**Background**

Track maintenance departments test their rails on foot for hidden cracks. They need a hand-pushed, two-rail ultrasonic inspection trolley for 1520 mm track. It must come off the line quickly when a train is due. We build test equipment and sell it direct to these departments, about 100 trolleys a year. Like most firms in our trade we have a general metalworking shop, with outside suppliers for castings, mouldings, forgings, sewn goods, electronics, coatings and machined parts.

**Goals**

- Test both rails at once at 4 km/h: head, web and foot, with angled beams looking both ways.
- Keep the probes over the middle of each rail head, with at least 8 mm of adjustment either way for worn rails.
- Log a reading every 2 mm or closer, and store ten 20 km shifts.
- Run 8 hours on its own 12 V supply at 12 W.
- Carry 20 kg of water, enough for the shift, and 10 kg of tools.
- Raise the probes at least 25 mm clear of the rail for transit.

**Constraints**

- Track: R65 rail, head 75 mm wide; gauge in service 1512 to 1548 mm, with points and crossings.
- The trolley must not connect the two rails electrically.
- Dry mass up to 55 kg. Four people must be able to lift it off fully loaded, without tools.
- Width in use up to 2000 mm. Packed for a van, up to 700 mm high from the floor.
- Push bar 800 to 1050 mm above the rail, holding against a 100 N push. The main setting control must bear 150 N by hand.
- Outdoor work in rain and dust: IP64.

The designer's answer:

### What the track asks for

The gauge varies by 36 mm, and half a rail head is only 37.5 mm. Loaded, the trolley weighs 47 + 30 = 77 kg, so a wheel or a carrying hand bears 77 × 9.81 / 4 = 189 N on average. Carrying, not rolling, loads the frame hardest.

| Choice | Taken | Rejected | Why it loses |
|---|---|---|---|
| Following the gauge | one sprung sliding carriage | rigid frame guided on one rail | the far probes would wander 36 mm, to the edge of the head |
| Guiding | separate tilted discs | flanges on the wheels | a flange touching 15 mm below the tread of an 82 mm radius wheel slips by 15/82 = 18% |
| Carrying | pull-out handles | fixed handles of the same reach | over 2150 mm wide |
| Frame | welded steel tube | the same tubes in welded 6061 | about 115 MPa yield beside a weld, against 122 MPa in the front beam at an even lift |

### A span that follows the gauge

Each rail has a carriage with two wheels, two guide discs and the probes. The far carriage is bolted to the centre frame. The near one slides on two 15.82 mm bars, so wheels and probes keep their place on both heads.

The discs span 1495 to 1548 mm. One spring of 2.8 mm wire, 27.7 mm mean diameter and 26 turns gives 70,000 × 2.8⁴ / (8 × 27.7³ × 26) = 0.97 N/mm. That makes 140 N at 1510 mm, 130 N at 1520 and 103 N at 1548. Two discs share it: 65 N each at nominal gauge, 69 N on the tightest track. I estimate the lightest wheel at 87 N, which should keep a disc from climbing; this needs weighing.

A 215 mm lever with a 56 mm crank draws the carriage in, for about 32 N plus friction. A hook holds it at 1510 mm, and pressing on to 1495 mm gives 17 mm of clearance on the tightest track.

The hook alone would leave 2 mm there, so for the lift a strap ties the lever's end down to the carriage's upper tie. They part by 5.3 mm for each millimetre of gauge, so the spring's 154 N loads the strap with 154 / 5.3 = 29 N. Otherwise it is kept round the carriage's two ties. On track wider than 1548 − 15 = 1533 mm it must stay there and the hook must serve, or a tyre could drop inside its rail.

### Wheels and discs

The wheels are 164 mm over rubber tyres, 740 mm apart. The acetal discs are 158 mm, tilted 30°, and run on the rail's gauge face 12 to 16 mm below its top. Each wheel and disc runs on two sealed 6001 bearings. Tyres and discs insulate the rails from each other. Four acetal skis just inside the rails are there to lead the trolley through crossings, where the discs lose their face. They clear the gauge face by only 3.5 mm, so steel ones could touch on both sides and connect the rails. Their steel legs end 30 mm above the rail top.

### Probes that ride the head

Each side has two blocks of three transducers in an acetal shoe. A brass gimbal lets the shoe pitch and roll, and a sprung fork gives it ±5 mm of float. The spring gives 17 N at 31 mm, so 17 × 31/59 = 8.9 N at the block, plus its weight.

Both blocks hang on one carrier, so one lever lifts them. It turns 17° about a front pivot, and its pin drops into a notched plate. The lower notch has a roof, so a jolt can't lift the pin. A screw of 1 mm pitch moves pivot and plate together, ±10 mm across the head.

### Frame, bars and four carriers

The drawn handles put the hands 1005 mm from the middle. Ignoring the relief from the carriage's own weight:

- Handle at its outer ring: 189 N × 345 mm / 395 mm³ = 165 MPa.
- Slide bar at the beam's mouth: 189 × 595 / 389 = 289 MPa. This calls for quenched and tempered 42CrMo4.
- Front beam between the tubes that carry the canisters: 189 × 861 / 1335 = 122 MPa, in S355 tube of 25 × 5 mm.
- Rear beam at its outer struts, where it is bored for the bar: at most 189 × 634 / 561 = 214 MPa, also in S355.

Four people never lift evenly, and a front beam of 20.6 × 3 mm tube would bear 189 × 861 / 645 = 252 MPa, a factor of only 1.4. Of these four the rear beam has the least in hand, a factor of about 1.7, so a loaded trolley must still be set down gently.

### A push bar that folds

The mast's top bar stands 924 mm above the rail. A 100 N push makes up to 56 N m at its pivot. Two slotted sectors are clamped 33 mm from it: 28 N m / 0.033 m = 850 N of friction a side. At a friction of 0.15 on two faces that takes 2.8 kN, or about 60 N on the clamp's bar. Released, the mast folds between the canisters.

### Power, water and leads

A 12 V, 10 Ah pack holds 120 Wh, or 10 hours at 12 W. A 512-step encoder on one wheel gives π × 164 / 512 = 1.0 mm a step. At 12 bytes a step, 20 km takes 0.24 GB of the 4 GB store.

Two 10-litre canisters feed the shoes by gravity. At 10 ml a minute to each of four shoes, 8 hours take 19.2 litres. About 0.2 litres stays below each canister's outlet, so the throttles must be set with care. Cables hang in loops at the gauge slide and have slack at the mast and the display.

### Materials and making at 100 a year

| Pieces | Material | Process | What it asks of the shape |
|---|---|---|---|
| Frame, carriages, mast | S355 tube | sawn, bent, notched, welded, powder coated | few tube sizes; seats reamed after welding |
| Lugs, brackets, hook plates | S235 | laser cut, some folded | flat outlines |
| Slide bars | 42CrMo4 | turned, ground, chromed | plain round with cross holes or slots |
| Posts, axles | S355 | turned; posts also milled | sockets that hold the axles square for welding |
| Wheels, hubs | 6061-T6 | turned, milled | bearing seats bored in the hub |
| Tyres | natural rubber | moulded | plain ring |
| Discs, shoes, skis | acetal | turned, milled | replaceable wearing faces |
| Gimbals | brass C360 | milled | ramped ends |
| Side, power and display boxes | 6061-T6 | milled | board ledges and gasket rebate in one block |
| Trays, lids, battery box | 5052-H32 | laser cut, folded as needed; battery box welded | open corners on trays |
| Gaskets | foam | cut from sheet | one closed ring |

Bearings, lined bushes, transducers, battery, encoder, valves, canisters and screen are bought.

### Building and servicing

Weld, ream and coat the frames first, and pin the skis into their legs. Then bolt in the bars, fit the lever, slide on the carriages, and add probe carriers, wheel sets, boxes, trays, canisters and mast. Cables and hoses go last. A wheel post is held by two bolts, a shoe by two pivot screws, and a ski by one spring pin.

### Check against the brief

| Target | Verdict |
|---|---|
| Both rails, head, web and foot | Layout met but for the head's middle; detection at 4 km/h to be tested. The 70° beam looks ahead only, so the middle is searched one way: the rear blocks need one looking back, with a longer shoe and a further pulser channel for it, unless the buyer, still to be asked, accepts one way |
| Probes centred, 8 mm adjustment | Met: ±10 mm, with each block 1.25 mm to one side of the middle |
| Reading every 2 mm, ten shifts | Met: 1.0 mm, about 16 shifts |
| 8 hours at 12 W | Met on capacity: 10 hours when new, and 8 while the pack holds four fifths of its rating; to be tested in the cold |
| 20 kg water for a shift, 10 kg tools | Carried; 19.2 litres used, flow to be tested |
| Probes raised 25 mm | Met: over 35 mm with the blocks hanging |
| Gauge 1512 to 1548 mm | Met only at the drawn sizes: the slide ends exactly at 1548, so worn discs or making tolerances would leave it short. The near bars' slots must be lengthened before release |
| Points and crossings | To be tested, with the skis' strength |
| Rails insulated | Met on plain track: only rubber, acetal and the transducers' acrylic faces reach the rails, and the skis' steel legs end 30 mm above them; to be tested, wet and in crossings, where the brass gimbals may touch and connect the rails through the side boxes and their leads: they must first be insulated from their forks |
| Dry mass 55 kg | 47 kg estimated; to be weighed |
| Four-person lift | Handles, bars and beams stay below yield at a steady lift; the strap keeps the lever pressed home meanwhile, as the hook alone leaves only 2 mm on the tightest track; its hold, and sag, estimated at less than 13 mm of the 17 mm clearance, to be tested. How quickly it comes off, with four handles to draw and the lever to strap, isn't shown and must be timed |
| Width 2000 mm | Met: 1796 mm at the widest gauge with both carriers out |
| Packed height 700 mm | Met: about 612 mm |
| Bar height and 100 N push | Height met; clamp grip to be tested |
| 150 N on the setting lever | Met on strength: lever 109 MPa; the link's M5 screws may reach about 300 MPa, where 304 stainless would yield at about 210, but their class 12.9 steel yields at 1080; to be tested |
| IP64 | To be tested; the side boxes' lids are screwed down only near their ends, so their bow over the foam must be worked out, and the lids thickened if it opens the seal |

One need is missed outright, and it too holds up the release: the model below has no parking brake, so on a slope the trolley must be held or lifted off. It needs a spring-applied brake, held off by hand at the push bar. Still to be worked out are its grip on the steepest wet track, its place at the wheels, and its cable's way past the folding mast and the gauge slide.

design.py (build123d, millimetres) builds the pieces and their assembly, and ends with product, the parts list, where each made piece names the folder of its shop programs. Its other words: bodies: what moves as one, the first standing still; joins: how the copies of a body hold; joints: a tree, each at 0 in the pose drawn; stops: copies that meet at the end of a range; loops: pins that close a linkage; couples: gears, screws, belts and cables; springs: their two ends; cables: drawn only; order: each copy with the way it comes from, and how far; show: about six seconds of the product at work; carries: the load of its use; yearly: how many are made in a year; spec: the ratings, loads, sizes and flows of such a product; drives: what moves each axis; unit: two parts of one bought reducer or screw. Part 1 of 5:

FILE: design.py
"""Two-rail ultrasonic inspection trolley for 1520 mm track, pushed by hand.

X runs along the track, with the operator at +X. Sizes ending in _Y are distances from the trolley's middle with
the spreader latched, and heights are above the rail top. The near side (-Y) is described; the far side is its mirror image.
"""

import math
from collections import defaultdict
from contextlib import contextmanager
from functools import cache
from typing import NamedTuple

from build123d import *


# ---- Stock
MAIN, LIGHT, SLIM, HEAVY = 20.637, 19.05, 15.875, 22.225  # tube and bar of 13/16, 3/4, 5/8 and 7/8 inch
WALL, SEAT_WALL, MAST_WALL, BEAM_WALL, SOCKET_WALL = 1.2, 1.6, 1.5, 2.3, 3
FRONT_BEAM_D, FRONT_BEAM_WALL = 25, 5  # no struts relieve the front beam when the trolley is carried
THIN, SHEET, PLATE, THICK, STOUT = 1.52, 1.9, 3.04, 4.76, 6.35
BEND_R, VENT_D = 42, 3
CLEAR = {3: 3.4, 4: 4.5, 5: 5.5, 6: 6.6, 8: 8.5, 10: 11}
WASHER_T, LARGE_WASHER, SPRING_PIN_D = 1.6, (8.4, 24, 2), 3
PRESS = 0.015  # a bearing is pressed into a seat of 28 N7
GROUND_D = 15.82  # the 5/8 inch composite bushes take shafts of 15.82 to 15.85, plating included

# ---- Track: R65 rail at 1520 gauge
GAUGE, RAIL_H, RAIL_HEAD, RAIL_FOOT, RAIL_L = 1520, 180, 75, 150, 1800
RAIL_Y = (GAUGE + RAIL_HEAD) / 2
# The discs' span: with the lever pressed home it clears track of 1512 even while the loaded frame sags; hooked; and at the service limit
LEAST_GAUGE, LATCHED_GAUGE, WIDEST_GAUGE = 1495, 1510, 1548
SLEEPER, SLEEPER_XS = (250, 2200, 45), (-420, 340)
RAIL_TOP = SLEEPER[2] + RAIL_H
TRAVEL = 400

# ---- Wheels and guide discs, on sealed 6001 bearings (12 x 28 x 8)
WHEELBASE, WHEEL_D, TYRE_W, TYRE_T = 740, 164, 22, 5
TYRE_HOLD = 12  # latched on the widest track, with one side's discs at their rail, the other side's tyres still lie so far over theirs
TRACK_Y = WIDEST_GAUGE - LATCHED_GAUGE / 2 + TYRE_HOLD - TYRE_W / 2
WHEEL_X, WHEEL_Z, RIM_R = WHEELBASE / 2, WHEEL_D / 2, WHEEL_D / 2 - TYRE_T
BEARING_BORE, BEARING_D, BEARING_W = 12, 28, 8
HUB_IN, HUB_OUT, HUB_R, HUB_FACE_R, HUB_BORE = -20, 24, 20, 24, 24
DISH_R, DISH_Z, CONE_R, DISH_FILLET, WEB_Z = 67, 2, 54, 5, -3
WHEEL_HOLES, WHEEL_HOLE_D, WHEEL_HOLE_R = 6, 32, 46
CAP_H, CAP_SCREW_R, CAP_SEAT = 25, 19, 6
POST_Y, POST_FOOT = 747, 50
SOCKET_D, SOCKET_DEPTH = 15.9, 14  # holds an axle square while it is welded
TOE_GROOVE, TONGUE, TONGUE_PLAY = (16, 4), 14, 0.04  # the post's foot straddles its lug, which sets the wheel's toe
AXLE_D, AXLE_THREAD, END_WASHER_T = SLIM, 15, 3
ENCODER_R = 23
DISC_D, DISC_T, DISC_BEVEL, DISC_TILT, DISC_DIP = 158, 8, 3, 30, 15
DISC_SCREWS, DISC_SCREW_R, DISC_HUB_D, DISC_FLANGE_D, DISC_FLANGE_T, DISC_HUB_OUT = 6, 25, 36, 62, 5, 11

# ---- Frame
FRAME_Z, FRONT_X, REAR_X, WAIST_X = 178, -318, 274, 238
WAIST_Y, WAIST_ANGLE, STRUT_Y, BEAM_Y = 274, 32, 371, 410
CROSS_Y, KNEE_Y, FRONT_KNEE, REAR_KNEE = 428, 679, 60, 30
ARM_END, ARM_FLAT, LINK_X, STAY_X = 13, 24, 182, 322
LINK_Z, LINK_FOOT = 48, 30
SLEEVE_Z, SLEEVE_Y, SLEEVE_L, SHORT_SLEEVE_L = 120, 695, 65, 40
FRONT_LEG_X, LEG_Y, SKI_L, SKI_W, SKI_TIP, SKI_NECK = -228, 739, 56, 25, 38, 12.5
SKI_LOW, SKI_TOP = -21.5, 30  # the legs' steel ends at the skis' top, well above the rail
TIE_Y, TIE_Z, TIE_POST_X = 442, 226, 233
HANGER_Y = 535
STEADY_Y, GUIDE_L = 468, 22
BUSH_BORE, BUSH_SEAT, BUSH_L, BUSH_FLANGE, BUSH_FLANGE_D = 15.89, 18.256, 14.7, 1.2, 23.8  # composite bushes of 5/8 x 23/32 x 5/8 inch

# ---- Gauge slide and spreader
BAR_Y, BAR_L, BEAM_BOLT_Y, CROSS_BOLT_Y, LINER_YS = 346, 296, 394, 580, (583.3, 658)
LINER_SEAT, LINER_PLAY = 18, 0.06
GAUGE_IN, GAUGE_OUT = LATCHED_GAUGE - LEAST_GAUGE, WIDEST_GAUGE - LATCHED_GAUGE  # from the latched place; the hook bars only the way out
SPRING_ROD_Y, SPRING_ROD_Z, GAUGE_SPRING_YS, SPRING_SEAT_R = 154, 166, (200, 350), 18
SEAT_RIB, SEAT_RIB_TOE = (36, 44), 4  # along the bearer and down the seat
SHAFT_Y, SHAFT_Z, LEVER_X, LEVER_L, LEVER_LEAN = 220, 202, 224, 215, 45
CRANK_X, CRANK_L, CRANK_LEAN, EYE_Y, EYE_Z = 25, 56, -28, 416, 150
LOOP_AT, LOOP_OUT, LOOP_L, LOOP_D = 110, 42, 32, 7.938
HOOK_X, HOOK_Y, HOOK_Z, HOOK_OPEN = 204, 390, 224, 125
LEVER_STRAP_X, LEVER_STRAP = 216, (16, 1.5)  # it ties the lever down at the least gauge while the trolley is carried

# ---- Carrying handles
HANDLE_X, HANDLE_Z, HANDLE_IN, HANDLE_OUT = 338, 224, 192, 819
HANDLE_SETBACK = {-1: 20, 1: 0}  # the front handles and their outer rings sit further in
RING_D, RING_BORE, RING_FLANGE_D, RING_FLANGE, RING_BARB = 27, 22.8, 33, 4, (0.3, 2)
INNER_RING_Y, OUTER_RING_Y = TIE_Y + LIGHT / 2 + PLATE / 2, 674
GRIP_D, GRIP_BORE, STOP_FLANGE = 29, 21.6, 2
DRAG_RING, DRAG_GROOVE = (22, 1.5), (24.8, 0.5, 2)  # an O-ring holds each handle with about 18 N; its groove's diameter, place and width

# ---- Centring and probe carrier
CENTRING, SPINDLE_PITCH = 10, 1
QUILL_Y, QUILL_END, QUILL_FLAT, QUILL_SCREWS, QUILL_THREAD = 607, 792, 5, (777.5, 787), 33
SPINDLE_END, SPINDLE_THREAD, COLLAR_END, COLLAR_PIN_Y = 628, 36, 594, 575
ROD_Y, KNOB_D, KNOB_L, KNOB_STEM = 219, 56, 28, 15
CARRIER_Y, CARRIER_Z, CARRIER_END, LIFT = 823, 68, 258, 17
CARRIER_HUB_L, HUB_PLAY, STRAP_W, STRAP_ZS, STRAP_BOLTS = 60, 0.6, 28, (5, 142), (16, 128)
LIFT_LEVER_X, LIFT_LEVER_Z, LIFT_LEVER_Y = 213, 328, 745
RUBBER_WASHER, RUBBER_SET, STRAP_HOLE = (8, 16, 3), 2.5, 8.4  # the carrier rocks sideways on these washers, which are squeezed by a sixth
PIN_D, PIN_TIP, PIN_SHANK, PIN_CROSS = 12, 285, 30, 16
HOOK_BOLT_Y, HOOK_BOLTS = 801, (70, 110, 152)
HOOK_EDGE, HOOK_LOBE, HOOK_BEAK, HOOK_FOOT, HOOK_HEAD = 21, 33, 31, 32, 77  # outward from the carrier's plane; its lower end, and its length past the bend
HOOK_BEND_Z, HOOK_BEND, NOTCH_DEPTH, NOTCH_MOUTH, NOTCH_PLAY = 185, 20, 22, 15, 0.3
NOTCH_ROOF, ROOF_GAP, NOTCH_RAMP = 8, 1.2, 20  # the working notch turns in under a roof, and its floor slopes the pin there
HOOK_SLOT = 5  # the plate is set sideways on its bolts
SWING, SWING_OUT = 3.3, 4.8  # the pin passes the hook plate's edge, and its lobe
BOX_X, BOX_Z, BOX_T, BOX_TIP, BOX_TOP, BOX_HALF = 35, 176, 19.05, 157, 135, 51
BOX_BOLT, BOX_SCREWS = 134, (118, 31)
BOX_ROOM, BOX_LEDGE, BOX_FLOOR, BOX_SOCKET_Z = (220, 88), (192, 7), 4, 9.5
BOX_SOCKET_TAP = 8.5  # through the wall, also where the room's corner thickens it
SOCKET_XS = (-91, -66, -12, 9, 56, 80, 104)
HAND_SOCKET_X = -39  # capped, for the hand probe that confirms and sizes a flaw
CHANNEL_XS = sorted((*SOCKET_XS, HAND_SOCKET_X))
PORT_DOWN, PORT_Z = 30, 12.5
PULSER_BOARD, PULSER_HOLES, PULSER_SHIFT = (216, 74), (206, 44), 4

# ---- Probe blocks
BOSS_X, BOSS_Z, BOSS_END = 22, 28, 855
BLOCK_X, GIMBAL_Z, FLOAT = 59, 9, 5
GIMBAL, SHOE, GIMBAL_GAP = (104, 37, 7.94), (88, 24, 16), 0.4
FORK_W, FORK_TOP, FORK_WEB, FORK_SHIFT = 38, 42, (16, 44), 1.25
SPRING_X, SPRING_OFF = 31, 10
PROBE_XS, PROBE_D, PROBE_H, PROBE_NECK, PROBE_FLAT = (-26, -4, 18), 16, 14.8, (8, 6), 3
PROBE_NOSE, LEAD_SLOT = (14, 3), 3  # the protectors are lapped flush with the sole: they ride on the wetted rail, and may wear 1 mm with it
PROBE_RING, RING_SET = (13, 1.5), 1.2  # an O-ring, squeezed 20%, presses each transducer onto its shoulder
BARB_X, WATER_GROOVE, SHOE_SCREWS, HOSE_WINDOW = 33, (17, 3.175, 1.5), ((-15, 8), (7, -8)), 10
BLOCK_TILT, PITCH_STOP_X = 5, 12  # a second screw in each side of the gimbal runs in a slot of the fork
SHOE_RAMP, GIMBAL_RAMP, PROW_RAMP, PROW_H = 6, 4.5, 13, 14  # they lead a block back onto the rail that has dropped by its whole float and tipped to its stop

# ---- Mast and display unit
MAST_X, MAST_Z, MAST_LEAN, MAST_RANGE = 320, 386, 16, (-88, 65)
MAST_L, MAST_TAIL, MAST_FLAT, MAST_BOLT = 560, 14, 60, 31
MAST_DRAIN = (MAST_FLAT - MAST_TAIL + 2, 6)  # up each leg and back, at the lowest point of its hollow
BRACKET_Y, SECTOR_R, CLAMP_R = 143, 42, 33
BRIDGE_X, BRIDGE_Z, BRIDGE_Y = 312, 323, 184
BOW_AT, BOW_OUT = 332, 56
TOMMY_L, TOMMY_D, TOMMY_DROOP, CLAMP_AF, CLAMP_H, CLAMP_TURN, CLAMP_RANGE = 88, 9.3, 18, 22.225, 22, 45, 180
UNIT, UNIT_PIVOT, UNIT_LEAN = (190, 146, 34), (408, 684), 4
UNIT_AXIS, UNIT_TILT, UNIT_STOP_R = (50, 16), 45, 17
UNIT_ROOM, UNIT_LEDGE, UNIT_FLOOR, UNIT_SCREWS = (170, 136), (146, 8), 3, (183, 120)
UNIT_SOCKETS, UNIT_PORTS = ((-40, 10), (0, 10), (40, 10)), {"Phone socket": (-60, 36), "Vent": (0, 42), "Data socket": (60, 36)}
MAIN_BOARD, MAIN_HOLES, MAIN_SHIFT = (166, 56), (156, 44), -32
SCREEN, SCREEN_UP, KEYPAD_DOWN = (155, 95), 12, 55
CLOTH, FLAP_OPEN = 3, 150

# ---- Canisters, in a frame that is tilted with their rails: u along the rails, w square to them
CAN_TILT, CAN_RAIL_W, CAN_RAIL_TOP = 26.5, 197, 402
CAN, CAN_Y, CAN_U, CAN_CORNER, CAN_SHOULDER, CAN_CAP_X = (266, 160, 340), 258, 5, 30, 58, 98
BEARER_US, BEARER_Y = (95, 228), 318
BEARER_SADDLE = 1  # the bearers sit so deep on the rails, which leaves their walls closed
WIRE, HOOP_US, BRACE_U, CRADLE_W, CRADLE_STRIP_Y = 5, (60, 257), 246, 318, 45
BELT_U, BELT_W, BELT_T, STAPLE_H = 187, 50, 1.5, 24
OUTLET = (-94, 38)

# ---- Trays, case and boxes
TRAY, TRAY_LIP, TRAY_Y, MAT_T = (526, 244, 24), 15, 609, 5
TAB_SPREAD, TAB_REACH = {-1: 58, 1: 50}, 75
CASE, CASE_X, CASE_Y, CASE_R, CASE_LID, CASE_TURN, PIPING_D = (364, 216, 185), 6, 607, 28, 48, -3, 4
BATTERY_BOX, BATTERY_X, BATTERY_Z, BATTERY_LIP, BATTERY_POSTS = (104, 328, 43.3), 314, 108, 4, (88, 310)
POWER_BOX, POWER_X, POWER_Y = (118, 74, 42), 34, 91
POWER_ROOM, POWER_LEDGE, POWER_FLOOR, POWER_SCREWS = (106, 62), (82, 10), 3, (110, 66)
POWER_BOARD, POWER_HOLES, POWER_FEET = (100, 56), (92, 40), 94
GLAND_Z, SIDE_GLANDS, SWITCH_AT = 28, (-24, 24), (-8, -12)
DECK_X, DECK_W = (-30, 246), 84
DECK_FLANGE, DECK_BOLT_X, DECK_BOLTS = 16, 210, 44
BOARD_T, BOARD_CORNER, BOARD_TAP = 1.6, 4, 5
GASKET_T, GASKET_SET, GASKET_W = 3, 2, 3  # closed-cell foam, squeezed by a third when the lid seats

# ---- Where the leads end on the boards, about each box's middle
PROBE_PADS, PAD_PITCH, TRUNK_PAD = [(min(x, 92), -30) for x in CHANNEL_XS], 4.2, (88, -6)  # each probe's screen lies next to its core, toward the middle
BATTERY_PAD, FEED_PAD, ENCODER_PAD, SWITCH_PAD = (SIDE_GLANDS[0], 12), (SIDE_GLANDS[1], 12), (-36, 0), (16, -16)
UNIT_PAD_Y, SCREEN_PAD, KEYPAD_PAD, DATA_PAD, PHONE_PAD = -21, (-64, -32), (0, -52), (60, -11), (-60, -11)

# ---- Bought valve and switch
VALVE_D = 9.728  # thread, major diameter
VALVE_BORE = 6  # bore
VALVE_L = 39  # length, end to end
VALVE_DEEP = 7.5  # depth of the female thread
VALVE_MALE = 7  # length of the male thread
VALVE_AF = 17  # both hexagons, across flats
VALVE_BALL = 8.4  # ball diameter
VALVE_STEM = 5  # stem diameter
VALVE_H = 25  # from the pipe's axis to the handle's top
VALVE_REACH = 22  # length of the T handle
SWITCH_D, SWITCH_BUSH, SWITCH_CASE, SWITCH_LUGS, SWITCH_LUG_L, SWITCH_PIVOT, SWITCH_THROW = 6, 9, (13, 8, 10), (-4.7, 0), 4, 7, 14

X, Y, Z = Vector(1, 0, 0), Vector(0, 1, 0), Vector(0, 0, 1)
OUT = -Y
ON = (Align.CENTER, Align.CENTER, Align.MIN)
UNDER = (Align.CENTER, Align.CENTER, Align.MAX)


def sin(angle):
    return math.sin(math.radians(angle))


def cos(angle):
    return math.cos(math.radians(angle))


def tan(angle):
    return math.tan(math.radians(angle))


def near(x, y, z):
    """A point on the near side, y from the track's middle."""
    return Vector(x, -y, z)


def at(origin, z=Z, x=None):
    return Location(Plane(origin, x_dir=x if x is not None else (Y if abs(Vector(z).X) > 0.99 else X - z * X.dot(z)), z_dir=z))


def ring(count, radius, start=0):
    return [(radius * cos(start + 360 * k / count), radius * sin(start + 360 * k / count)) for k in range(count)]


def corners(length, width, shift=0):
    return [(i * length / 2, j * width / 2 + shift) for i in (-1, 1) for j in (-1, 1)]


# ---- Places that follow from the sizes
DISC_AXIS = Vector(0, cos(DISC_TILT), -sin(DISC_TILT))
DISC_PLAY = (GAUGE - LATCHED_GAUGE) / 2
PROBE_Y = RAIL_Y - DISC_PLAY
DISC_Y = LATCHED_GAUGE / 2 - (DISC_D / 2 - DISC_BEVEL) * sin(DISC_TILT)
DISC_Z = DISC_D / 2 * cos(DISC_TILT) - DISC_DIP
DISC_REACH = (POST_Y - DISC_Y) / cos(DISC_TILT)
DISC_ROOT_Z = DISC_Z + DISC_REACH * sin(DISC_TILT)
POST_TOP = FRAME_Z - WALL - LARGE_WASHER[2]
AXLE_ROOT = HEAVY / 2 - SOCKET_DEPTH
TIE_FLAT_W = math.pi * (LIGHT - WALL) / 2 + WALL
SLIDER_TIE_Y = SLEEVE_Y - BUSH_FLANGE - CENTRING - TIE_FLAT_W / 2
SLIDER_SCREWS = (SLIDER_TIE_Y - 8, SLIDER_TIE_Y + 8)
SHOULDER_Y = SLEEVE_Y + SLEEVE_L + BUSH_FLANGE + CENTRING
JOURNAL_END = SHOULDER_Y + CARRIER_HUB_L + 2 * BUSH_FLANGE + HUB_PLAY
STUD_Y = TIE_Y - GUIDE_L / 2 - CENTRING - 4  # the stud's tail runs in a bush under the lower tie: guided over 330 mm, it can't cock
HUB_STRAP_X = FRONT_LEG_X + MAIN / 2 + STOUT / 2
TUBE_STRAP_X = HUB_STRAP_X + STOUT / 2 + WASHER_T + RUBBER_SET + THICK / 2
HOOK_PLATE_X = REAR_X - QUILL_FLAT + PLATE / 2
BACK_Y = CARRIER_Y - LIGHT / 2
FORK_HALF = FORK_W / 2 + SHEET + FORK_SHIFT + 0.4
BOSS_Y = PROBE_Y + FORK_HALF
FLOAT_ANGLE = math.degrees(FLOAT / BLOCK_X)
PROBE_SPRING_L = CARRIER_Z - THICK / 2 - FORK_TOP
SPRING_DROP = SPRING_X * sin(FLOAT_ANGLE)
HANDLE_PULL = INNER_RING_Y - PLATE / 2 - RING_FLANGE - HANDLE_IN
LEVER_WAY, LOOP_WAY = near(0, sin(LEVER_LEAN), cos(LEVER_LEAN)), near(0, cos(LEVER_LEAN), -sin(LEVER_LEAN))
LOOP_BAR = near(LEVER_X, SHAFT_Y, SHAFT_Z) + LEVER_WAY * LOOP_AT + LOOP_WAY * LOOP_OUT
CRANK_WAY = near(0, sin(CRANK_LEAN), -cos(CRANK_LEAN))
CRANK_PIN, EYE = near(CRANK_X, SHAFT_Y, SHAFT_Z) + CRANK_WAY * CRANK_L, near(CRANK_X, EYE_Y, EYE_Z)
HOOK_REACH = Vector(0, LOOP_BAR.Y + HOOK_Y, LOOP_BAR.Z - HOOK_Z)
SHAFT_XS = (FRONT_X + FRONT_BEAM_D / 2 + THICK + 0.6, WAIST_X + MAIN / 2 - 0.6)
MAST_WAY, MAST_BACK = Vector(sin(MAST_LEAN), 0, cos(MAST_LEAN)), Vector(cos(MAST_LEAN), 0, -sin(MAST_LEAN))
MAST_Y = BRACKET_Y + PLATE + MAST_WALL
BOW = Vector(MAST_X, 0, MAST_Z) + MAST_WAY * BOW_AT - MAST_BACK * BOW_OUT
UNIT_LUG_Y = UNIT[0] / 2 + CLOTH + 1 + PLATE / 2
U, W = Vector(cos(CAN_TILT), 0, sin(CAN_TILT)), Vector(-sin(CAN_TILT), 0, cos(CAN_TILT))
CAN_RAIL_Y = BRACKET_Y + WALL
BEARER_W = CAN_RAIL_W + LIGHT - BEARER_SADDLE
STRIP_W = BEARER_W + LIGHT / 2 + PLATE / 2
HOOP_W = STRIP_W + PLATE / 2 + WIRE / 2
CAN_W = HOOP_W + WIRE / 2
SPRING_BEARER = U * BEARER_US[0] + W * BEARER_W
SIDE_RAIL_Y = CAN[1] / 2 + BELT_T + WIRE / 2
TRAY_Z = FRAME_Z + MAIN / 2 + STOUT
DECK_Z = FRAME_Z - MAIN / 2


def tilted(u, y, w):
    return U * u + W * w + OUT * y


def on_mast(up, y, back=0):
    return near(MAST_X, y, MAST_Z) + MAST_WAY * up + MAST_BACK * back


# ================================================================ Ways of modelling


def belt(circles):
    """The face inside a belt that runs anticlockwise round circles (x, y, r)."""
    spans = []
    for (ax, ay, ar), (bx, by, br) in zip(circles, circles[1:] + circles[:1]):
        side = math.atan2(by - ay, bx - ax) - math.acos((ar - br) / math.hypot(bx - ax, by - ay))
        spans.append([(x + r * math.cos(side), y + r * math.sin(side)) for x, y, r in ((ax, ay, ar), (bx, by, br))])
    edges = []
    for (a, b), (c, _) in zip(spans, spans[1:] + spans[:1]):
        edges += [Edge.make_line(a, b), Edge.make_tangent_arc(b, Vector(b) - Vector(a), c)]
    return Face(Wire(edges))


def rounded(points, radii, close=False):
    """A run of straights through the points, with each corner rounded."""
    points, edges = [Vector(p) for p in points], []
    turns = range(len(points)) if close else range(1, len(points) - 1)
    arcs = []
    for k in turns:
        a, b = (points[k] - points[k - 1]).normalized(), (points[(k + 1) % len(points)] - points[k]).normalized()
        lead = radii[k] * tan(a.get_angle(b) / 2)
        arcs.append((points[k] - a * lead, a, points[k] + b * lead))
    last = arcs[-1][2] if close else points[0]
    for start, way, end in arcs:
        edges += [Edge.make_line(last, start)] if (start - last).length > 1e-4 else []
        edges += [Edge.make_tangent_arc(start, way, end)] if (end - start).length > 1e-4 else []
        last = end
    return Wire(edges if close else [*edges, Edge.make_line(last, points[-1])])


def outline(points):
    """The face inside corners (x, y, radius), anticlockwise."""
    return Face(rounded([p[:2] for p in points], [p[2] for p in points], close=True))


def plate(face, thickness, holes=(), windows=()):
    """A flat piece about z = 0, with holes (x, y, d) and windows."""
    with BuildPart() as part:
        with BuildSketch():
            add(face)
            for x, y, d in holes:
                with Locations((x, y)):
                    Circle(d / 2, mode=Mode.SUBTRACT)
            for window in windows:
                add(window, mode=Mode.SUBTRACT)
        extrude(amount=thickness / 2, both=True)
    return part.part


def oblong(length, width, radius, x=0, y=0):
    return outline([(x + i * length / 2, y + j * width / 2, radius) for i, j in ((1, -1), (1, 1), (-1, 1), (-1, -1))])


class Bore(NamedTuple):
    """A drilled hole: from where, which way, how wide and deep; a tapped one is drawn at its thread's diameter."""

    start: Vector
    way: Vector
    d: float
    depth: float
    pitch: float = 0
    reamed: bool = False


def drilled(shape, bores):
    with BuildPart() as part:
        add(shape)
        for bore in bores:
            with Locations(at(bore.start, bore.way)):
                Cylinder(bore.d / 2, bore.depth, align=ON, mode=Mode.SUBTRACT)
    return part.part


def turned(profile, bores=()):
    """A round piece along z from its section (radius, z)."""
    with BuildPart() as part:
        with BuildSketch(Plane.XZ):
            add(Face(Wire.make_polygon(profile)))
        revolve(axis=Axis.Z)
    return drilled(part.part, bores) if bores else part.part


def sleeve(outside, bore, length, edge=0.3):
    r, b = outside / 2, bore / 2
    return [(b, 0), (r - edge, 0), (r, edge), (r, length - edge), (r - edge, length), (b, length)]


class Strip(NamedTuple):
    """Sheet folded along a path (x, z) through its middle; it is as wide to each side of y = 0."""

    path: list
    thickness: float
    width: float
    radii: list
    bores: list = ()


def folded(strip):
    points = [Vector(x, 0, z) for x, z in strip.path]
    with BuildPart() as part:
        with BuildSketch(Plane(points[0], x_dir=Y, z_dir=points[1] - points[0])):
            Rectangle(strip.width, strip.thickness)
        sweep(path=rounded(points, [0, *(r + strip.thickness / 2 for r in strip.radii), 0]))
    return drilled(part.part, strip.bores)


class Tube(NamedTuple):
    """A tube or wire (wall 0) along a flat path. hosts: the way and diameter of the tubes on which its ends are notched;
    holes: (point, way, d) right through; flats: the length that is pressed shut at each end, and the way of the pressing;
    vents: (point, way) of the drain holes in one wall; seats: the diameter and depth to which each end is reamed;
    step: the diameter and length of a narrower seat that goes on from the first end's."""

    path: list
    d: float
    wall: float = WALL
    normal: Vector = Y
    radius: float = BEND_R
    hosts: tuple = (None, None)
    holes: list = ()
    flats: tuple = (0, 0, Z)
    vents: list = ()
    seats: tuple = (None, None)
    step: tuple = None

    @property
    def plane(self):
        return Plane(self.path[0], x_dir=self.path[1] - self.path[0], z_dir=self.normal)

    @property
    def place(self):
        return Location(self.plane)

    def way(self, vector):
        return Vector(vector.dot(self.plane.x_dir), vector.dot(self.plane.y_dir), vector.dot(self.plane.z_dir))

    def points(self):
        """Its path about its own origin. A notched end stops short of the other tube's axis, so that its ears stay blunt."""
        points = [self.way(p - self.path[0]) for p in self.path]
        for end, inner, host in ((0, 1, self.hosts[0]), (-1, -2, self.hosts[1])):
            if host:
                back = (points[inner] - points[end]).normalized()
                slant = abs(back.dot(self.way(host[0])))
                ear = math.sqrt(host[1] ** 2 / 4 - (self.d / 2 - self.wall) ** 2) + 0.3
                points[end] += back * min(ear, (host[1] - self.d * slant) / 2 / math.sqrt(1 - slant**2) - 0.5)
        return points

    def bores(self):
        cuts = [(self.path[end], *host) for end, host in zip((0, -1), self.hosts) if host] + list(self.holes)
        oblique = any(abs(host[0].dot((self.path[a] - self.path[b]).normalized())) > 0.7 for a, b, host in ((0, 1, self.hosts[0]), (-1, -2, self.hosts[1])) if host)
        reach = [(2.2 if oblique else 1.2) * self.d if d > self.d / 2 else 0.5 * self.d + 1 for _, _, d in cuts]
        points = self.points()
        seats = [Bore(points[a], (points[b] - points[a]).normalized(), *seat, reamed=True) for a, b, seat in zip((0, -1), (1, -2), self.seats) if seat]
        if self.step:
            seats.append(Bore(seats[0].start + seats[0].way * seats[0].depth, seats[0].way, *self.step, reamed=True))
        drains = [Bore(self.way(p + way * (self.d / 2 + 1) - self.path[0]), self.way(-way), VENT_D, 4) for p, way in self.vents]
        return [Bore(self.way(p - way * r - self.path[0]), self.way(way), d, 2 * r) for (p, way, d), r in zip(cuts, reach)] + drains + seats


def tube(spec):
    points, ends = spec.points(), []
    for end, inner, length in ((0, 1, spec.flats[0]), (-1, -2, spec.flats[1])):
        if length:
            inward = (points[inner] - points[end]).normalized()
            ends.append((Plane(points[end], x_dir=spec.way(spec.flats[2]).cross(inward), z_dir=inward), length))
            points[end] += inward * (length + 1.2 * spec.d)
    with BuildPart() as part:
        with BuildSketch(Plane(points[0], z_dir=points[1] - points[0])):
            Circle(spec.d / 2)
            if spec.wall:
                Circle(spec.d / 2 - spec.wall, mode=Mode.SUBTRACT)
        sweep(path=rounded(points, [spec.radius] * len(points)))
        for plane, length in ends:
            width = math.pi * (spec.d - spec.wall) / 2 + spec.wall
            with BuildSketch(plane):
                SlotOverall(width, 2 * spec.wall)
            extrude(amount=length)
            with BuildSketch(plane.offset(length)):
                SlotOverall(width, 2 * spec.wall)
            with BuildSketch(plane.offset(length + 1.2 * spec.d)):
                Circle(spec.d / 2)
            loft()
            with BuildSketch(plane.offset(length + 0.5)):
                SlotOverall(width - 2 * spec.wall - 0.4, 0.2)
            with BuildSketch(plane.offset(length + 1.2 * spec.d)):
                Circle(spec.d / 2 - spec.wall)
            loft(mode=Mode.SUBTRACT)
    return drilled(part.part, spec.bores())


def tub(shape, height, room, ledge, floor, corner, bores):
    """A box milled from the solid, with a ledge at each end of its room for a board, and a rebate round it for a gasket."""
    with BuildPart() as part:
        with BuildSketch():
            add(shape)
        extrude(amount=height)
        for length, z in ((room[0], ledge[1]), (ledge[0], floor)):
            with BuildSketch(Plane.XY.offset(z)):
                RectangleRounded(length, room[1], corner)
            extrude(amount=height, mode=Mode.SUBTRACT)
        with BuildSketch(Plane.XY.offset(height)):
            add(rebate(room, corner))
        extrude(amount=-GASKET_SET, mode=Mode.SUBTRACT)
    return drilled(part.part, bores)


def rebate(room, corner):
    return oblong(room[0] + 2 * GASKET_W, room[1] + 2 * GASKET_W, corner + GASKET_W)


def gasket(room, corner):
    return plate(rebate(room, corner), GASKET_T, windows=[oblong(*room, corner)])


def cup(length, width, height, corner, edge, wall=0):
    """A padded shell that is open at z = 0, or with no wall the block that fills it."""
    with BuildPart() as part:
        with BuildSketch():
            RectangleRounded(length, width, corner)
        extrude(amount=height)
        fillet(part.edges().group_by(Axis.Z)[-1], edge)
        if wall:
            offset(amount=-wall, openings=part.faces().sort_by(Axis.Z)[0])
    return part.part


class Coil(NamedTuple):
    wire: float
    outer: float
    turns: float
    free: float
    fitted: float


def coil(spring):
    with BuildPart() as part:
        Cylinder(spring.outer / 2, spring.fitted, align=ON)
        Cylinder(spring.outer / 2 - spring.wire, spring.fitted, align=ON, mode=Mode.SUBTRACT)
    return part.part


# ================================================================ Centre frame


def across(x, y, z):
    return [near(x, y, z), near(x, -y, z)]


SPLAY_Y = WAIST_Y + (REAR_X - WAIST_X) / tan(WAIST_ANGLE)
REAR_HALF = [(REAR_X, BEAM_Y), (REAR_X, SPLAY_Y), (WAIST_X, WAIST_Y)]
BAR_SOCKETS = ((SLIM, BEAM_Y - BAR_Y),) * 2
REAR_BEAM = Tube([near(x, y, FRAME_Z) for x, y in REAR_HALF] + [near(x, -y, FRAME_Z) for x, y in REAR_HALF[::-1]], MAIN, SOCKET_WALL, Z,
                 holes=[(p, X, CLEAR[6]) for p in across(REAR_X, BEAM_BOLT_Y, FRAME_Z)], seats=BAR_SOCKETS)
FRONT_BEAM = Tube(across(FRONT_X, BEAM_Y, FRAME_Z), FRONT_BEAM_D, FRONT_BEAM_WALL, Z, holes=[(p, X, CLEAR[6]) for p in across(FRONT_X, BEAM_BOLT_Y, FRAME_Z)], seats=BAR_SOCKETS)
BRIDGE = Tube(across(BRIDGE_X, BRIDGE_Y, BRIDGE_Z), MAIN, normal=Z)


def strut(top_y, foot_x, foot_y):
    top, foot = near(BRIDGE_X, top_y, BRIDGE_Z), near(foot_x, foot_y, FRAME_Z)
    return Tube([foot, top], LIGHT, normal=(top - foot).cross(Y).normalized(), hosts=((Y, MAIN), (Y, MAIN)))


LONG_STRUT, SHORT_STRUT = strut(BRACKET_Y + 8, REAR_X, STRUT_Y), strut(BRACKET_Y - 22, WAIST_X, 140)
CAN_KNEE_U = (FRAME_Z - CAN_RAIL_W * W.Z) / U.Z
CAN_RAIL = Tube([near(FRONT_X, CAN_RAIL_Y, FRAME_Z), tilted(CAN_KNEE_U, CAN_RAIL_Y, CAN_RAIL_W), tilted(CAN_RAIL_TOP, CAN_RAIL_Y, CAN_RAIL_W)],
                LIGHT, hosts=((Y, FRONT_BEAM_D), None), flats=(0, 18, Y))
STRIP_YS = (CAN_Y - CRADLE_STRIP_Y, CAN_Y + CRADLE_STRIP_Y)
BEARER_NUT_D = 7.938
BEARER_NUT = [(2.5, 0), (BEARER_NUT_D / 2, 0), (BEARER_NUT_D / 2, LIGHT), (2.5, LIGHT)]
BEARER = Tube([tilted(0, BEARER_Y, BEARER_W), tilted(0, -BEARER_Y, BEARER_W)], LIGHT, BEAM_WALL, U,
              holes=[(tilted(0, s * CAN_RAIL_Y, CAN_RAIL_W), U, LIGHT) for s in (-1, 1)] + [(tilted(0, s * y, BEARER_W), W, 8) for s in (-1, 1) for y in STRIP_YS])
DECK_LUG_TAPS = [Bore(Vector(0, s * DECK_BOLTS / 2, STOUT / 2), -Z, 5, STOUT, 0.8) for s in (-1, 1)]
BATTERY_FOOT_Z = BATTERY_Z - THICK / 2
BATTERY_BRACKET_X = WAIST_X + MAIN / 2 + THICK / 2
BATTERY_BRACKET = Strip([(BATTERY_BRACKET_X - BATTERY_X, FRAME_Z + 4 - BATTERY_FOOT_Z), (BATTERY_BRACKET_X - BATTERY_X, 0), (BATTERY_POSTS[0] / 2 + 9, 0)], THICK, 20, [THICK],
                        [Bore(Vector(s * BATTERY_POSTS[0] / 2, 0, THICK), -Z, 5, 2 * THICK) for s in (-1, 1)])
BAR_BOLT = CROSS_BOLT_Y - BAR_Y
BAR = [(0, 0), (GROUND_D / 2 - 0.6, 0), (GROUND_D / 2, 0.6), (GROUND_D / 2, BAR_L - 1), (GROUND_D / 2 - 1, BAR_L), (0, BAR_L)]
BAR_SLOT = (BAR_BOLT - GAUGE_IN + 0.3, BAR_BOLT + GAUGE_OUT - 0.3)
BAR_HOLES = [Bore(Vector(GROUND_D / 2, 0, y - BAR_Y), -X, CLEAR[6], GROUND_D) for y in (BEAM_BOLT_Y, CROSS_BOLT_Y)]  # level, where they weaken the bar least
# 140 N latched, 130 N at work and 100 N on the widest track: a disc bears under 0.8 of the lightest wheel's load, and can't climb a worn flank
GAUGE_SPRING = Coil(2.8, 30.5, 26, 294, GAUGE_SPRING_YS[1] - GAUGE_SPRING_YS[0])


def make_rear_beam():
    return tube(REAR_BEAM)


def make_front_beam():
    return tube(FRONT_BEAM)


def make_bridge():
    return tube(BRIDGE)


def make_long_strut():
    return tube(LONG_STRUT)


def make_short_strut():
    return tube(SHORT_STRUT)


def make_canister_rail():
    return tube(CAN_RAIL)


def make_cradle_bearer():
    return tube(BEARER)


def make_bearer_nut():
    return turned(BEARER_NUT)


def make_deck_lug():
    reach = WAIST_X - DECK_BOLT_X - math.sqrt(STOUT * (MAIN - STOUT))
    return drilled(plate(oblong(reach + 10, DECK_BOLTS + 20, 3, (reach - 10) / 2), STOUT), DECK_LUG_TAPS)


def make_battery_bracket():
    return folded(BATTERY_BRACKET)


def make_mast_bracket():
    bridge = (BRIDGE_X - MAST_X, BRIDGE_Z - MAST_Z)
    shape = outline([(-17, 20, 16), (-21, -6, 6), (-70, -20, 4), (-54, -54, 4), (bridge[0] - 8, bridge[1] - 17, 12), (bridge[0] + 14, bridge[1] - 17, 12), (28, -40, 10), (17, 20, 16)])
    return plate(shape, THICK, [(0, 0, CLEAR[8]), (0, -CLAMP_R, CLEAR[8]), (*bridge, MAIN + 0.3)])


def make_shaft_lug():
    return plate(outline([(-13, FRAME_Z - 6 - SHAFT_Z, 2), (13, FRAME_Z - 6 - SHAFT_Z, 2), (13, 13, 12), (-13, 13, 12)]), THICK, [(0, 0, 10.3)])


def make_guide_bar():
    with BuildPart() as bar:
        add(turned(BAR, BAR_HOLES[:1]))
        with BuildSketch(Plane.YZ):
            SlotCenterPoint((0, sum(BAR_SLOT) / 2), (0, BAR_SLOT[1]), CLEAR[6])
        extrude(amount=SLIM, both=True, mode=Mode.SUBTRACT)
    return bar.part


def make_plug_bar():
    return turned(BAR, BAR_HOLES)


def make_gauge_spring_seat():
    """It hangs from the lower cradle bearer; the spring's rod passes it with room for the frame's sag."""
    rise = SPRING_BEARER.Z - SPRING_ROD_Z
    return plate(belt([(0, 0, SPRING_SEAT_R), (0, rise, 15)]), THICK, [(0, 0, HEAVY + 4), (0, rise, LIGHT + 0.3)])


def make_seat_rib():
    """It stands on edge behind the spring's seat, and leads the thrust into the bearer."""
    run, drop = SEAT_RIB
    return plate(outline([(0, 0, 0), (0, -drop, 0), (SEAT_RIB_TOE, -drop, 0), (run, -SEAT_RIB_TOE, 0), (run, 0, 0)]), PLATE)


def make_gauge_spring():
    return coil(GAUGE_SPRING)


# ================================================================ Carriages

LINER_PIN_Y = LINER_YS[1] + SPRING_PIN_D / 2


def cross_tube(x, angle):
    """Its stepped bore is reamed after welding: the wide part takes the bush and lets the liner pass to its seat."""
    knee = KNEE_Y + BEND_R * tan(angle / 2)
    end = x - math.copysign((POST_Y - knee) * tan(angle), x)
    return Tube([near(x, CROSS_Y, FRAME_Z), near(x, knee, FRAME_Z), near(end, POST_Y, FRAME_Z)], MAIN, SEAT_WALL, Z, hosts=(None, (X, MAIN)),
                holes=[(near(x, y, FRAME_Z), X, d) for y, d in ((CROSS_BOLT_Y, CLEAR[6]), (LINER_PIN_Y, SPRING_PIN_D))],
                seats=((BUSH_SEAT, LINER_YS[0] - CROSS_Y), None), step=(LINER_SEAT, LINER_PIN_Y + SPRING_PIN_D - LINER_YS[0]))


def top_arm(e):
    return Tube([near(e * (LINK_X - ARM_END), POST_Y, FRAME_Z), near(e * (WHEEL_X + ARM_END), POST_Y, FRAME_Z)], MAIN,
                holes=[(near(e * x, POST_Y, FRAME_Z), Z, CLEAR[8]) for x in (LINK_X, WHEEL_X)], flats=(ARM_FLAT, ARM_FLAT, Z),
                vents=[(near(e * (LINK_X + 72), POST_Y, FRAME_Z), -Z)])


def stay(e):
    return Tube([near(e * STAY_X, POST_Y, POST_FOOT), near(e * STAY_X, POST_Y, FRAME_Z)], LIGHT, hosts=(None, (X, MAIN)))


def lower_arm(x, e):
    return Tube([near(x, POST_Y, SLEEVE_Z), near(e * STAY_X, POST_Y, SLEEVE_Z)], SLIM, hosts=((Y, MAIN), (Z, LIGHT)))


def leg(x):
    return Tube([near(x, LEG_Y, SKI_TOP), near(x, LEG_Y, SLEEVE_Z)], MAIN, normal=X, hosts=(None, (Y, MAIN)),
                holes=[(near(x, POST_Y, SLEEVE_Z), X, SLIM), (near(x, LEG_Y, SKI_PIN_Z), X, SPRING_PIN_D)])


def sleeve_tube(x, y, length, z=SLEEVE_Z):
    """It is welded in with its full wall, and then bored in line with the others."""
    return Tube([near(x, y, z), near(x, y + length, z)], MAIN, BEAM_WALL, Z, seats=((BUSH_SEAT, length), None))


def tie_post(x):
    return Tube([near(x, TIE_Y, FRAME_Z), near(x, TIE_Y, TIE_Z)], SLIM, hosts=((X, LIGHT), (X, LIGHT)))


def link_post(x):
    return Tube([near(x, POST_Y, LINK_FOOT), near(x, POST_Y, FRAME_Z - WALL - PLUG_FLANGE)], MAIN)


FRONT_CROSS, REAR_CROSS = cross_tube(FRONT_X, FRONT_KNEE), cross_tube(REAR_X, REAR_KNEE)
FRONT_POST = Tube([near(FRONT_LEG_X, POST_Y, SLEEVE_Z), near(FRONT_LEG_X, POST_Y, FRAME_Z)], LIGHT, hosts=((Y, MAIN), (X, MAIN)), holes=[(near(FRONT_LEG_X, POST_Y, SLEEVE_Z), X, SLIM)])
HANGER = Tube([near(REAR_X, HANGER_Y, SLEEVE_Z), near(REAR_X, HANGER_Y, FRAME_Z)], LIGHT, hosts=((Y, MAIN), (Y, MAIN)))
STUD_HANGER = Tube([near(FRONT_LEG_X, TIE_Y, SLEEVE_Z), near(FRONT_LEG_X, TIE_Y, FRAME_Z)], LIGHT, hosts=((Y, MAIN), (X, LIGHT)))
LOWER_TIE = Tube([near(FRONT_X, TIE_Y, FRAME_Z), near(REAR_X, TIE_Y, FRAME_Z)], LIGHT, BEAM_WALL, hosts=((Y, MAIN), (Y, MAIN)))
UPPER_TIE = Tube([near(26 - HANDLE_X, TIE_Y, TIE_Z), near(HANDLE_X - 26, TIE_Y, TIE_Z)], LIGHT)
SPRING_ROD = Tube([near(SPRING_BEARER.X, y, SPRING_ROD_Z) for y in (SPRING_ROD_Y, TIE_Y + 22)], HEAVY, normal=X, holes=[(near(SPRING_BEARER.X, TIE_Y, FRAME_Z), X, LIGHT)])
LINK_TUBE = Tube([near(-LINK_X, POST_Y, LINK_Z), near(LINK_X, POST_Y, LINK_Z)], LIGHT, hosts=((Z, MAIN), (Z, MAIN)))
SKI_HALF = [(SKI_L / 2, SKI_LOW, 10), (SKI_TIP, SKI_LOW + 10, 1.5), (SKI_TIP, SKI_LOW + 15.5, 1.5), (SKI_NECK, 10, 8), (SKI_NECK, SKI_TOP, 1)]
SPIGOT_R, SPIGOT_L, SKI_PIN_Z = MAIN / 2 - WALL - 0.15, 30, SKI_TOP + 15
SKI_HOLE = [Bore(Vector(SPIGOT_R, 0, SKI_PIN_Z), -X, SPRING_PIN_D, 2 * SPIGOT_R)]
PLUG_FLANGE, PLUG_L = 4, 16
FOOT_HOLES = [(0, 0, CLEAR[8]), (STAY_X - WHEEL_X, 0, CLEAR[6])]  # for the post's bolt, and to drain the stay
TAB_TAP = [Bore(Vector(TAB_REACH, 0, STOUT / 2), -Z, 5, STOUT, 0.8)]


def weld_nut(wall):
    r = MAIN / 2 - wall - 0.1
    return [(4, 0), (MAIN / 2, 0), (MAIN / 2, -PLUG_FLANGE), (r, -PLUG_FLANGE), (r, 0.5 - PLUG_L), (r - 0.5, -PLUG_L), (4, -PLUG_L)]


def bush(bore, tight, flange=MAIN):
    r = (BUSH_SEAT + tight) / 2
    return [(bore / 2, -BUSH_L), (r - 0.3, -BUSH_L), (r, 1 - BUSH_L), (r, 0), (flange / 2, 0), (flange / 2, BUSH_FLANGE), (bore / 2 + 0.4, BUSH_FLANGE), (bore / 2, BUSH_FLANGE - 0.4)]


SLIDE_BUSH, PIVOT_BUSH, STEADY_BUSH = bush(BUSH_BORE, 0.06, BUSH_FLANGE_D), bush(12.15, 0.09), bush(16.5, 0.06)
LINER_D = LINER_SEAT - LINER_PLAY
LINER_L, LINER_R, LINER_LEAD = LINER_YS[1] - LINER_YS[0], 8, 0.3
LINER = [(LINER_R + LINER_LEAD, 0), (LINER_D / 2, 0), (LINER_D / 2, LINER_L - 0.3), (LINER_D / 2 - 0.3, LINER_L), (LINER_R, LINER_L), (LINER_R, 2)]
ARM_L, ARM_W = WHEEL_X - LINK_X + 2 * ARM_END, math.pi * (MAIN - WALL) / 2 + WALL


def make_front_cross_tube():
    return tube(FRONT_CROSS)


def make_rear_cross_tube():
    return tube(REAR_CROSS)


def make_top_arm():
    with BuildPart() as arm:
        add(tube(top_arm(1)))
        with BuildSketch(Plane.XZ), Locations((ARM_L / 2, 0)):
            SlotOverall(ARM_L - 0.4, ARM_W + 0.4)
        extrude(amount=MAIN, both=True, mode=Mode.INTERSECT)
    return arm.part


def make_stay():
    return tube(stay(1))


def make_front_lower_arm():
    return tube(lower_arm(FRONT_LEG_X, -1))


def make_rear_lower_arm():
    return tube(lower_arm(REAR_X, 1))


def make_leg():
    return tube(leg(REAR_X))


def make_front_post():
    return tube(FRONT_POST)


def make_sleeve():
    return tube(sleeve_tube(REAR_X, SLEEVE_Y, SLEEVE_L))


def make_short_sleeve():
    return tube(sleeve_tube(REAR_X, HANGER_Y, SHORT_SLEEVE_L))


def make_guide_sleeve():
    return tube(sleeve_tube(REAR_X, STEADY_Y, GUIDE_L))


def make_hanger():
    return tube(HANGER)


def make_stud_hanger():
    return tube(STUD_HANGER)


def make_lower_tie():
    return tube(LOWER_TIE)


def make_spring_rod():
    return tube(SPRING_ROD)


def make_spring_collar():
    return plate(Face(Wire.make_circle(SPRING_SEAT_R)), PLATE, [(0, 0, HEAVY + 0.3)])


def make_upper_tie():
    return tube(UPPER_TIE)


def make_tie_post():
    return tube(tie_post(TIE_POST_X))


def make_link_post():
    return tube(link_post(LINK_X))


def make_link_tube():
    return tube(LINK_TUBE)


def make_tube_nut():
    return turned(weld_nut(WALL))


def make_ski():
    """About the rail top's height; its spigot stands in the leg."""
    with BuildPart() as ski:
        with BuildSketch(Plane.XZ):
            add(outline(SKI_HALF + [(-x, z, r) for x, z, r in SKI_HALF[::-1]]))
        extrude(amount=SKI_W / 2, both=True)
        with Locations((0, 0, SKI_TOP)):
            Cylinder(SPIGOT_R, SPIGOT_L, align=ON)
    return drilled(ski.part, SKI_HOLE)


def foot_lug(half):
    """About the wheel post's axis; its tongue is as wide to each side."""
    stay_x, r = STAY_X - WHEEL_X - 13, 13
    side = [(stay_x, r, r - 0.1), (-TONGUE - 14, r, 0), (-TONGUE - 2, half, 8), (HEAVY / 2, half, 2)]
    return outline([(x, -y, radius) for x, y, radius in side] + side[::-1])


def make_foot_lug():
    return plate(foot_lug((TOE_GROOVE[0] - TONGUE_PLAY) / 2), THICK, FOOT_HOLES)

def make_tray_tab():
    return drilled(plate(oblong(TAB_REACH + 18, 20, 4, TAB_REACH / 2 + 1), STOUT), TAB_TAP)


def ring_plate(cross_x, *more):
    """About the handle's axis, with x pointing away from the trolley's middle."""
    foot = (abs(cross_x) - HANDLE_X, FRAME_Z - HANDLE_Z)
    return plate(belt([(0, 0, 18), *more, (*foot, 14.5)]), PLATE, [(0, 0, RING_D + 0.8), (*foot, MAIN + 0.3)])


def make_front_ring_plate():
    return ring_plate(FRONT_X)


def make_rear_ring_plate():
    return ring_plate(REAR_X)


def make_front_tie_plate():
    return ring_plate(FRONT_X, (-50, 6, 8))


def make_rear_tie_plate():
    return ring_plate(REAR_X, (-54, 6, 8))


def make_slide_bush():
    return turned(SLIDE_BUSH)


def make_pivot_bush():
    return turned(PIVOT_BUSH)


def make_steady_bush():
    return turned(STEADY_BUSH)


def make_bar_liner():
    return turned(LINER)


# ================================================================ Carrying handles

STOP_D, STOP_L, STOP_PIN, STOP_R = 25, 16, 8, HEAVY / 2 - WALL - 0.15
HANDLE = Tube([near(HANDLE_X, HANDLE_IN, HANDLE_Z), near(HANDLE_X, HANDLE_OUT, HANDLE_Z)], HEAVY, normal=Z, holes=[(near(HANDLE_X, HANDLE_IN + STOP_PIN, HANDLE_Z), Z, SPRING_PIN_D)])
RING_NECK, BARB_R = -PLATE - RING_FLANGE - 0.2, RING_D / 2 + RING_BARB[0]
RING_END = RING_NECK - RING_BARB[1]
HANDLE_RING = [(RING_BORE / 2, RING_END), (RING_D / 2 - 0.3, RING_END), (BARB_R, RING_NECK - 0.5), (BARB_R, RING_NECK), (RING_D / 2, RING_NECK), (RING_D / 2, 0), (RING_FLANGE_D / 2, 0),
               (RING_FLANGE_D / 2, RING_FLANGE - 1), (RING_FLANGE_D / 2 - 1, RING_FLANGE), (RING_BORE / 2 + 0.3, RING_FLANGE), (RING_BORE / 2, RING_FLANGE - 0.3)]
RING_COLLAR = sleeve(RING_FLANGE_D, RING_D, RING_FLANGE, 0.8)
HANDLE_STOP = [(0, -STOP_L), (STOP_R - 0.6, -STOP_L), (STOP_R, 1.5 - STOP_L), (STOP_R, 0), (STOP_D / 2, 0), (STOP_D / 2, STOP_FLANGE - 0.6), (STOP_D / 2 - 0.6, STOP_FLANGE), (0, STOP_FLANGE)]
STOP_HOLE = [Bore(Vector(STOP_R, 0, -STOP_PIN), -X, SPRING_PIN_D, 2 * STOP_R)]
GRIP_Y = OUTER_RING_Y + PLATE / 2 + RING_FLANGE


def make_handle():
    return tube(HANDLE)


def make_handle_ring():
    d, z, width = DRAG_GROOVE
    return turned([*HANDLE_RING, (RING_BORE / 2, z + width), (d / 2, z + width), (d / 2, z), (RING_BORE / 2, z)])


def make_ring_collar():
    return turned(RING_COLLAR)


def make_handle_stop():
    return turned(HANDLE_STOP, STOP_HOLE)


def make_grip():
    r, length = GRIP_D / 2, HANDLE_OUT - GRIP_Y
    ribs = [p for z in range(22, int(length) - 10, 8) for p in ((r, z), (r - 0.5, z + 0.5), (r, z + 1))]
    return turned([(GRIP_BORE / 2, 0), (r + 1.5, 0), (r + 2, 2), (r + 2, 5), (r, 7), (r, 9), (r + 1.5, 11), (r, 14), *ribs, (r, length - 6), (r + 1.2, length - 4),
                   (r + 1.2, length + 3), (r - 1, length + 6), (r - 4, length + 6), (r - 5, length + 3), (0, length + 3), (0, length), (GRIP_BORE / 2, length)])


# ================================================================ Wheel sets

POST_L, HORN = POST_TOP - POST_FOOT, TOE_GROOVE[1]
POST_TAPS = (13.5, 21)
POST = [(0, -HORN), (HEAVY / 2 - 0.8, -HORN), (HEAVY / 2, 0.8 - HORN), (HEAVY / 2, POST_L - 0.8), (HEAVY / 2 - 0.8, POST_L), (0, POST_L)]
DISC_WAY = Vector(-cos(DISC_TILT), 0, -sin(DISC_TILT))
DISC_ROOT = 8.5
POST_BORES = [
    Bore(Vector(0, 0, 0), Z, 8, POST_TAPS[0], 1.25),
    Bore(Vector(0, 0, POST_L), -Z, 8, POST_TAPS[1], 1.25),
    Bore(Vector(HEAVY / 2, 0, WHEEL_Z + ENCODER_R - POST_FOOT), -X, 8, HEAVY, 1),
]
POST_SOCKETS = [
    Bore(Vector(HEAVY / 2 + 1, 0, WHEEL_Z - POST_FOOT), -X, SOCKET_D, SOCKET_DEPTH + 1),
    Bore(Vector(0, 0, DISC_ROOT_Z - POST_FOOT) + DISC_WAY * (DISC_ROOT + 11), -DISC_WAY, SOCKET_D, 11),
]


def axle(shank, seat):
    """From its shoulder: back to the post, and out over the bearing seat to an M8 thread."""
    r, tip = BEARING_BORE / 2, seat + AXLE_THREAD
    return [(0, -shank), (AXLE_D / 2, -shank), (AXLE_D / 2, 0), (r, 0), (r, seat - 0.5), (r - 0.5, seat), (4, seat), (4, tip - 0.8), (3.2, tip), (0, tip)]


WHEEL_AXLE = axle(TRACK_Y + HUB_IN - POST_Y - AXLE_ROOT, HUB_OUT - HUB_IN - 1)
DISC_AXLE = axle(DISC_REACH + DISC_T - 2 * BEARING_W - DISC_ROOT, 2 * BEARING_W - 1)
SPACER = sleeve(SLIM, 12.2, HUB_OUT - HUB_IN - 2 * BEARING_W)
END_WASHER = sleeve(SLIM, 8.2, END_WASHER_T)
SEAT_R = (BEARING_D - PRESS) / 2
CAP_TAPS = [Bore(Vector(x, y, HUB_OUT), -Z, 4, 10, 0.7) for x, y in ring(3, CAP_SCREW_R)]
HUB_CAP = [(0, 18), (9.5, 18), (9.5, 0), (HUB_FACE_R, 0), (HUB_FACE_R, 4), (13, CAP_H - 4), (5, CAP_H), (0, CAP_H)]
HUB_CAP_BORES = [Bore(Vector(x, y, CAP_H), -Z, d, CAP_H - z) for x, y in ring(3, CAP_SCREW_R) for d, z in ((8, CAP_SEAT), (CLEAR[4], 0))]
DISC = [(DISC_HUB_D / 2, 0), (DISC_D / 2 - DISC_BEVEL, 0), (DISC_D / 2, DISC_BEVEL * tan(DISC_TILT)), (DISC_D / 2, DISC_T - 1), (DISC_D / 2 - 1, DISC_T), (DISC_HUB_D / 2, DISC_T)]
DISC_BORES = [Bore(Vector(x, y, DISC_T), -Z, CLEAR[4], DISC_T) for x, y in ring(DISC_SCREWS, DISC_SCREW_R)]
DISC_HUB_R = DISC_HUB_D / 2 - 0.03
DISC_HUB = [(HUB_BORE / 2, -DISC_HUB_OUT), (DISC_HUB_R - 1, -DISC_HUB_OUT), (DISC_HUB_R, 1 - DISC_HUB_OUT), (DISC_HUB_R, -DISC_FLANGE_T), (DISC_FLANGE_D / 2, -DISC_FLANGE_T), (DISC_FLANGE_D / 2, 0),
            (DISC_HUB_R, 0), (DISC_HUB_R, DISC_T - 0.5), (DISC_HUB_R - 0.5, DISC_T), (SEAT_R + 0.5, DISC_T), (SEAT_R, DISC_T - 0.5), (SEAT_R, DISC_T - 2 * BEARING_W), (HUB_BORE / 2, DISC_T - 2 * BEARING_W)]
DISC_HUB_TAPS = [Bore(Vector(x, y, 0), -Z, 4, DISC_FLANGE_T, 0.7) for x, y in ring(DISC_SCREWS, DISC_SCREW_R)]
TYRE_BORE, RIM_Z = RIM_R + 0.02, TYRE_W / 2
WHEEL = [
    (SEAT_R + 0.5, HUB_IN, 0), (HUB_R - 0.5, HUB_IN, 0), (HUB_R, HUB_IN + 0.5, 0), (HUB_R, -RIM_Z, 0),  # hub
    (HUB_R + 2, -RIM_Z, 0), (HUB_R + 2, WEB_Z, 0), (DISH_R, WEB_Z, 0), (DISH_R, -RIM_Z, 0),  # recess behind
    (RIM_R - 0.5, -RIM_Z, 0), (RIM_R, 0.5 - RIM_Z, 0), (RIM_R, RIM_Z - 0.5, 0), (RIM_R - 0.5, RIM_Z, 0),  # rim
    (DISH_R, RIM_Z, 0), (DISH_R, DISH_Z, DISH_FILLET), (CONE_R, DISH_Z, 12), (HUB_FACE_R, HUB_OUT, 0),  # dish and cone
    (SEAT_R + 0.5, HUB_OUT, 0), (SEAT_R, HUB_OUT - 0.5, 0), (SEAT_R, HUB_OUT - BEARING_W, 0), (HUB_BORE / 2, HUB_OUT - BEARING_W, 0),  # bearing seats
    (HUB_BORE / 2, HUB_IN + BEARING_W, 0), (SEAT_R, HUB_IN + BEARING_W, 0), (SEAT_R, HUB_IN + 0.5, 0),
]


def make_wheel_post():
    with BuildPart() as post:
        add(turned(POST, POST_BORES + POST_SOCKETS))
        Box(TOE_GROOVE[0], HEAVY, HORN, align=UNDER, mode=Mode.SUBTRACT)
    return post.part


def make_wheel_axle():
    return turned(WHEEL_AXLE)


def make_disc_axle():
    return turned(DISC_AXLE)


def make_bearing_spacer():
    return turned(SPACER)


def make_end_washer():
    return turned(END_WASHER)


def make_wheel():
    with BuildPart() as wheel:
        with BuildSketch(Plane.XZ):
            add(outline(WHEEL))
        revolve(axis=Axis.Z)
        with PolarLocations(WHEEL_HOLE_R, WHEEL_HOLES, 30):
            Cylinder(WHEEL_HOLE_D / 2, 4 * HUB_OUT, mode=Mode.SUBTRACT)
    return drilled(wheel.part, CAP_TAPS)


def make_tyre():
    with BuildPart() as tyre:
        Cylinder(WHEEL_D / 2, TYRE_W)
        fillet(tyre.edges().filter_by(GeomType.CIRCLE), 2)
        Cylinder(TYRE_BORE, TYRE_W, mode=Mode.SUBTRACT)
    return tyre.part


def make_hub_cap():
    return turned(HUB_CAP, HUB_CAP_BORES)


def make_guide_disc():
    return turned(DISC, DISC_BORES)


def make_disc_hub():
    return turned(DISC_HUB, DISC_HUB_TAPS)


def make_disc_plate():
    return plate(Face(Wire.make_circle(DISC_D / 2 - 2)), THIN, [(0, 0, HUB_BORE + 1), *((x, y, CLEAR[4]) for x, y in ring(DISC_SCREWS, DISC_SCREW_R))])


# ================================================================ Spreader

SHAFT = Tube([near(SHAFT_XS[0] + PLUG_FLANGE, SHAFT_Y, SHAFT_Z), near(SHAFT_XS[1] - PLUG_FLANGE, SHAFT_Y, SHAFT_Z)], MAIN, BEAM_WALL)
LEVER_ROOT = near(LEVER_X, SHAFT_Y, SHAFT_Z)
LEVER = Tube([LEVER_ROOT, LEVER_ROOT + LEVER_WAY * LEVER_L], LIGHT, normal=X, hosts=((X, MAIN), None))
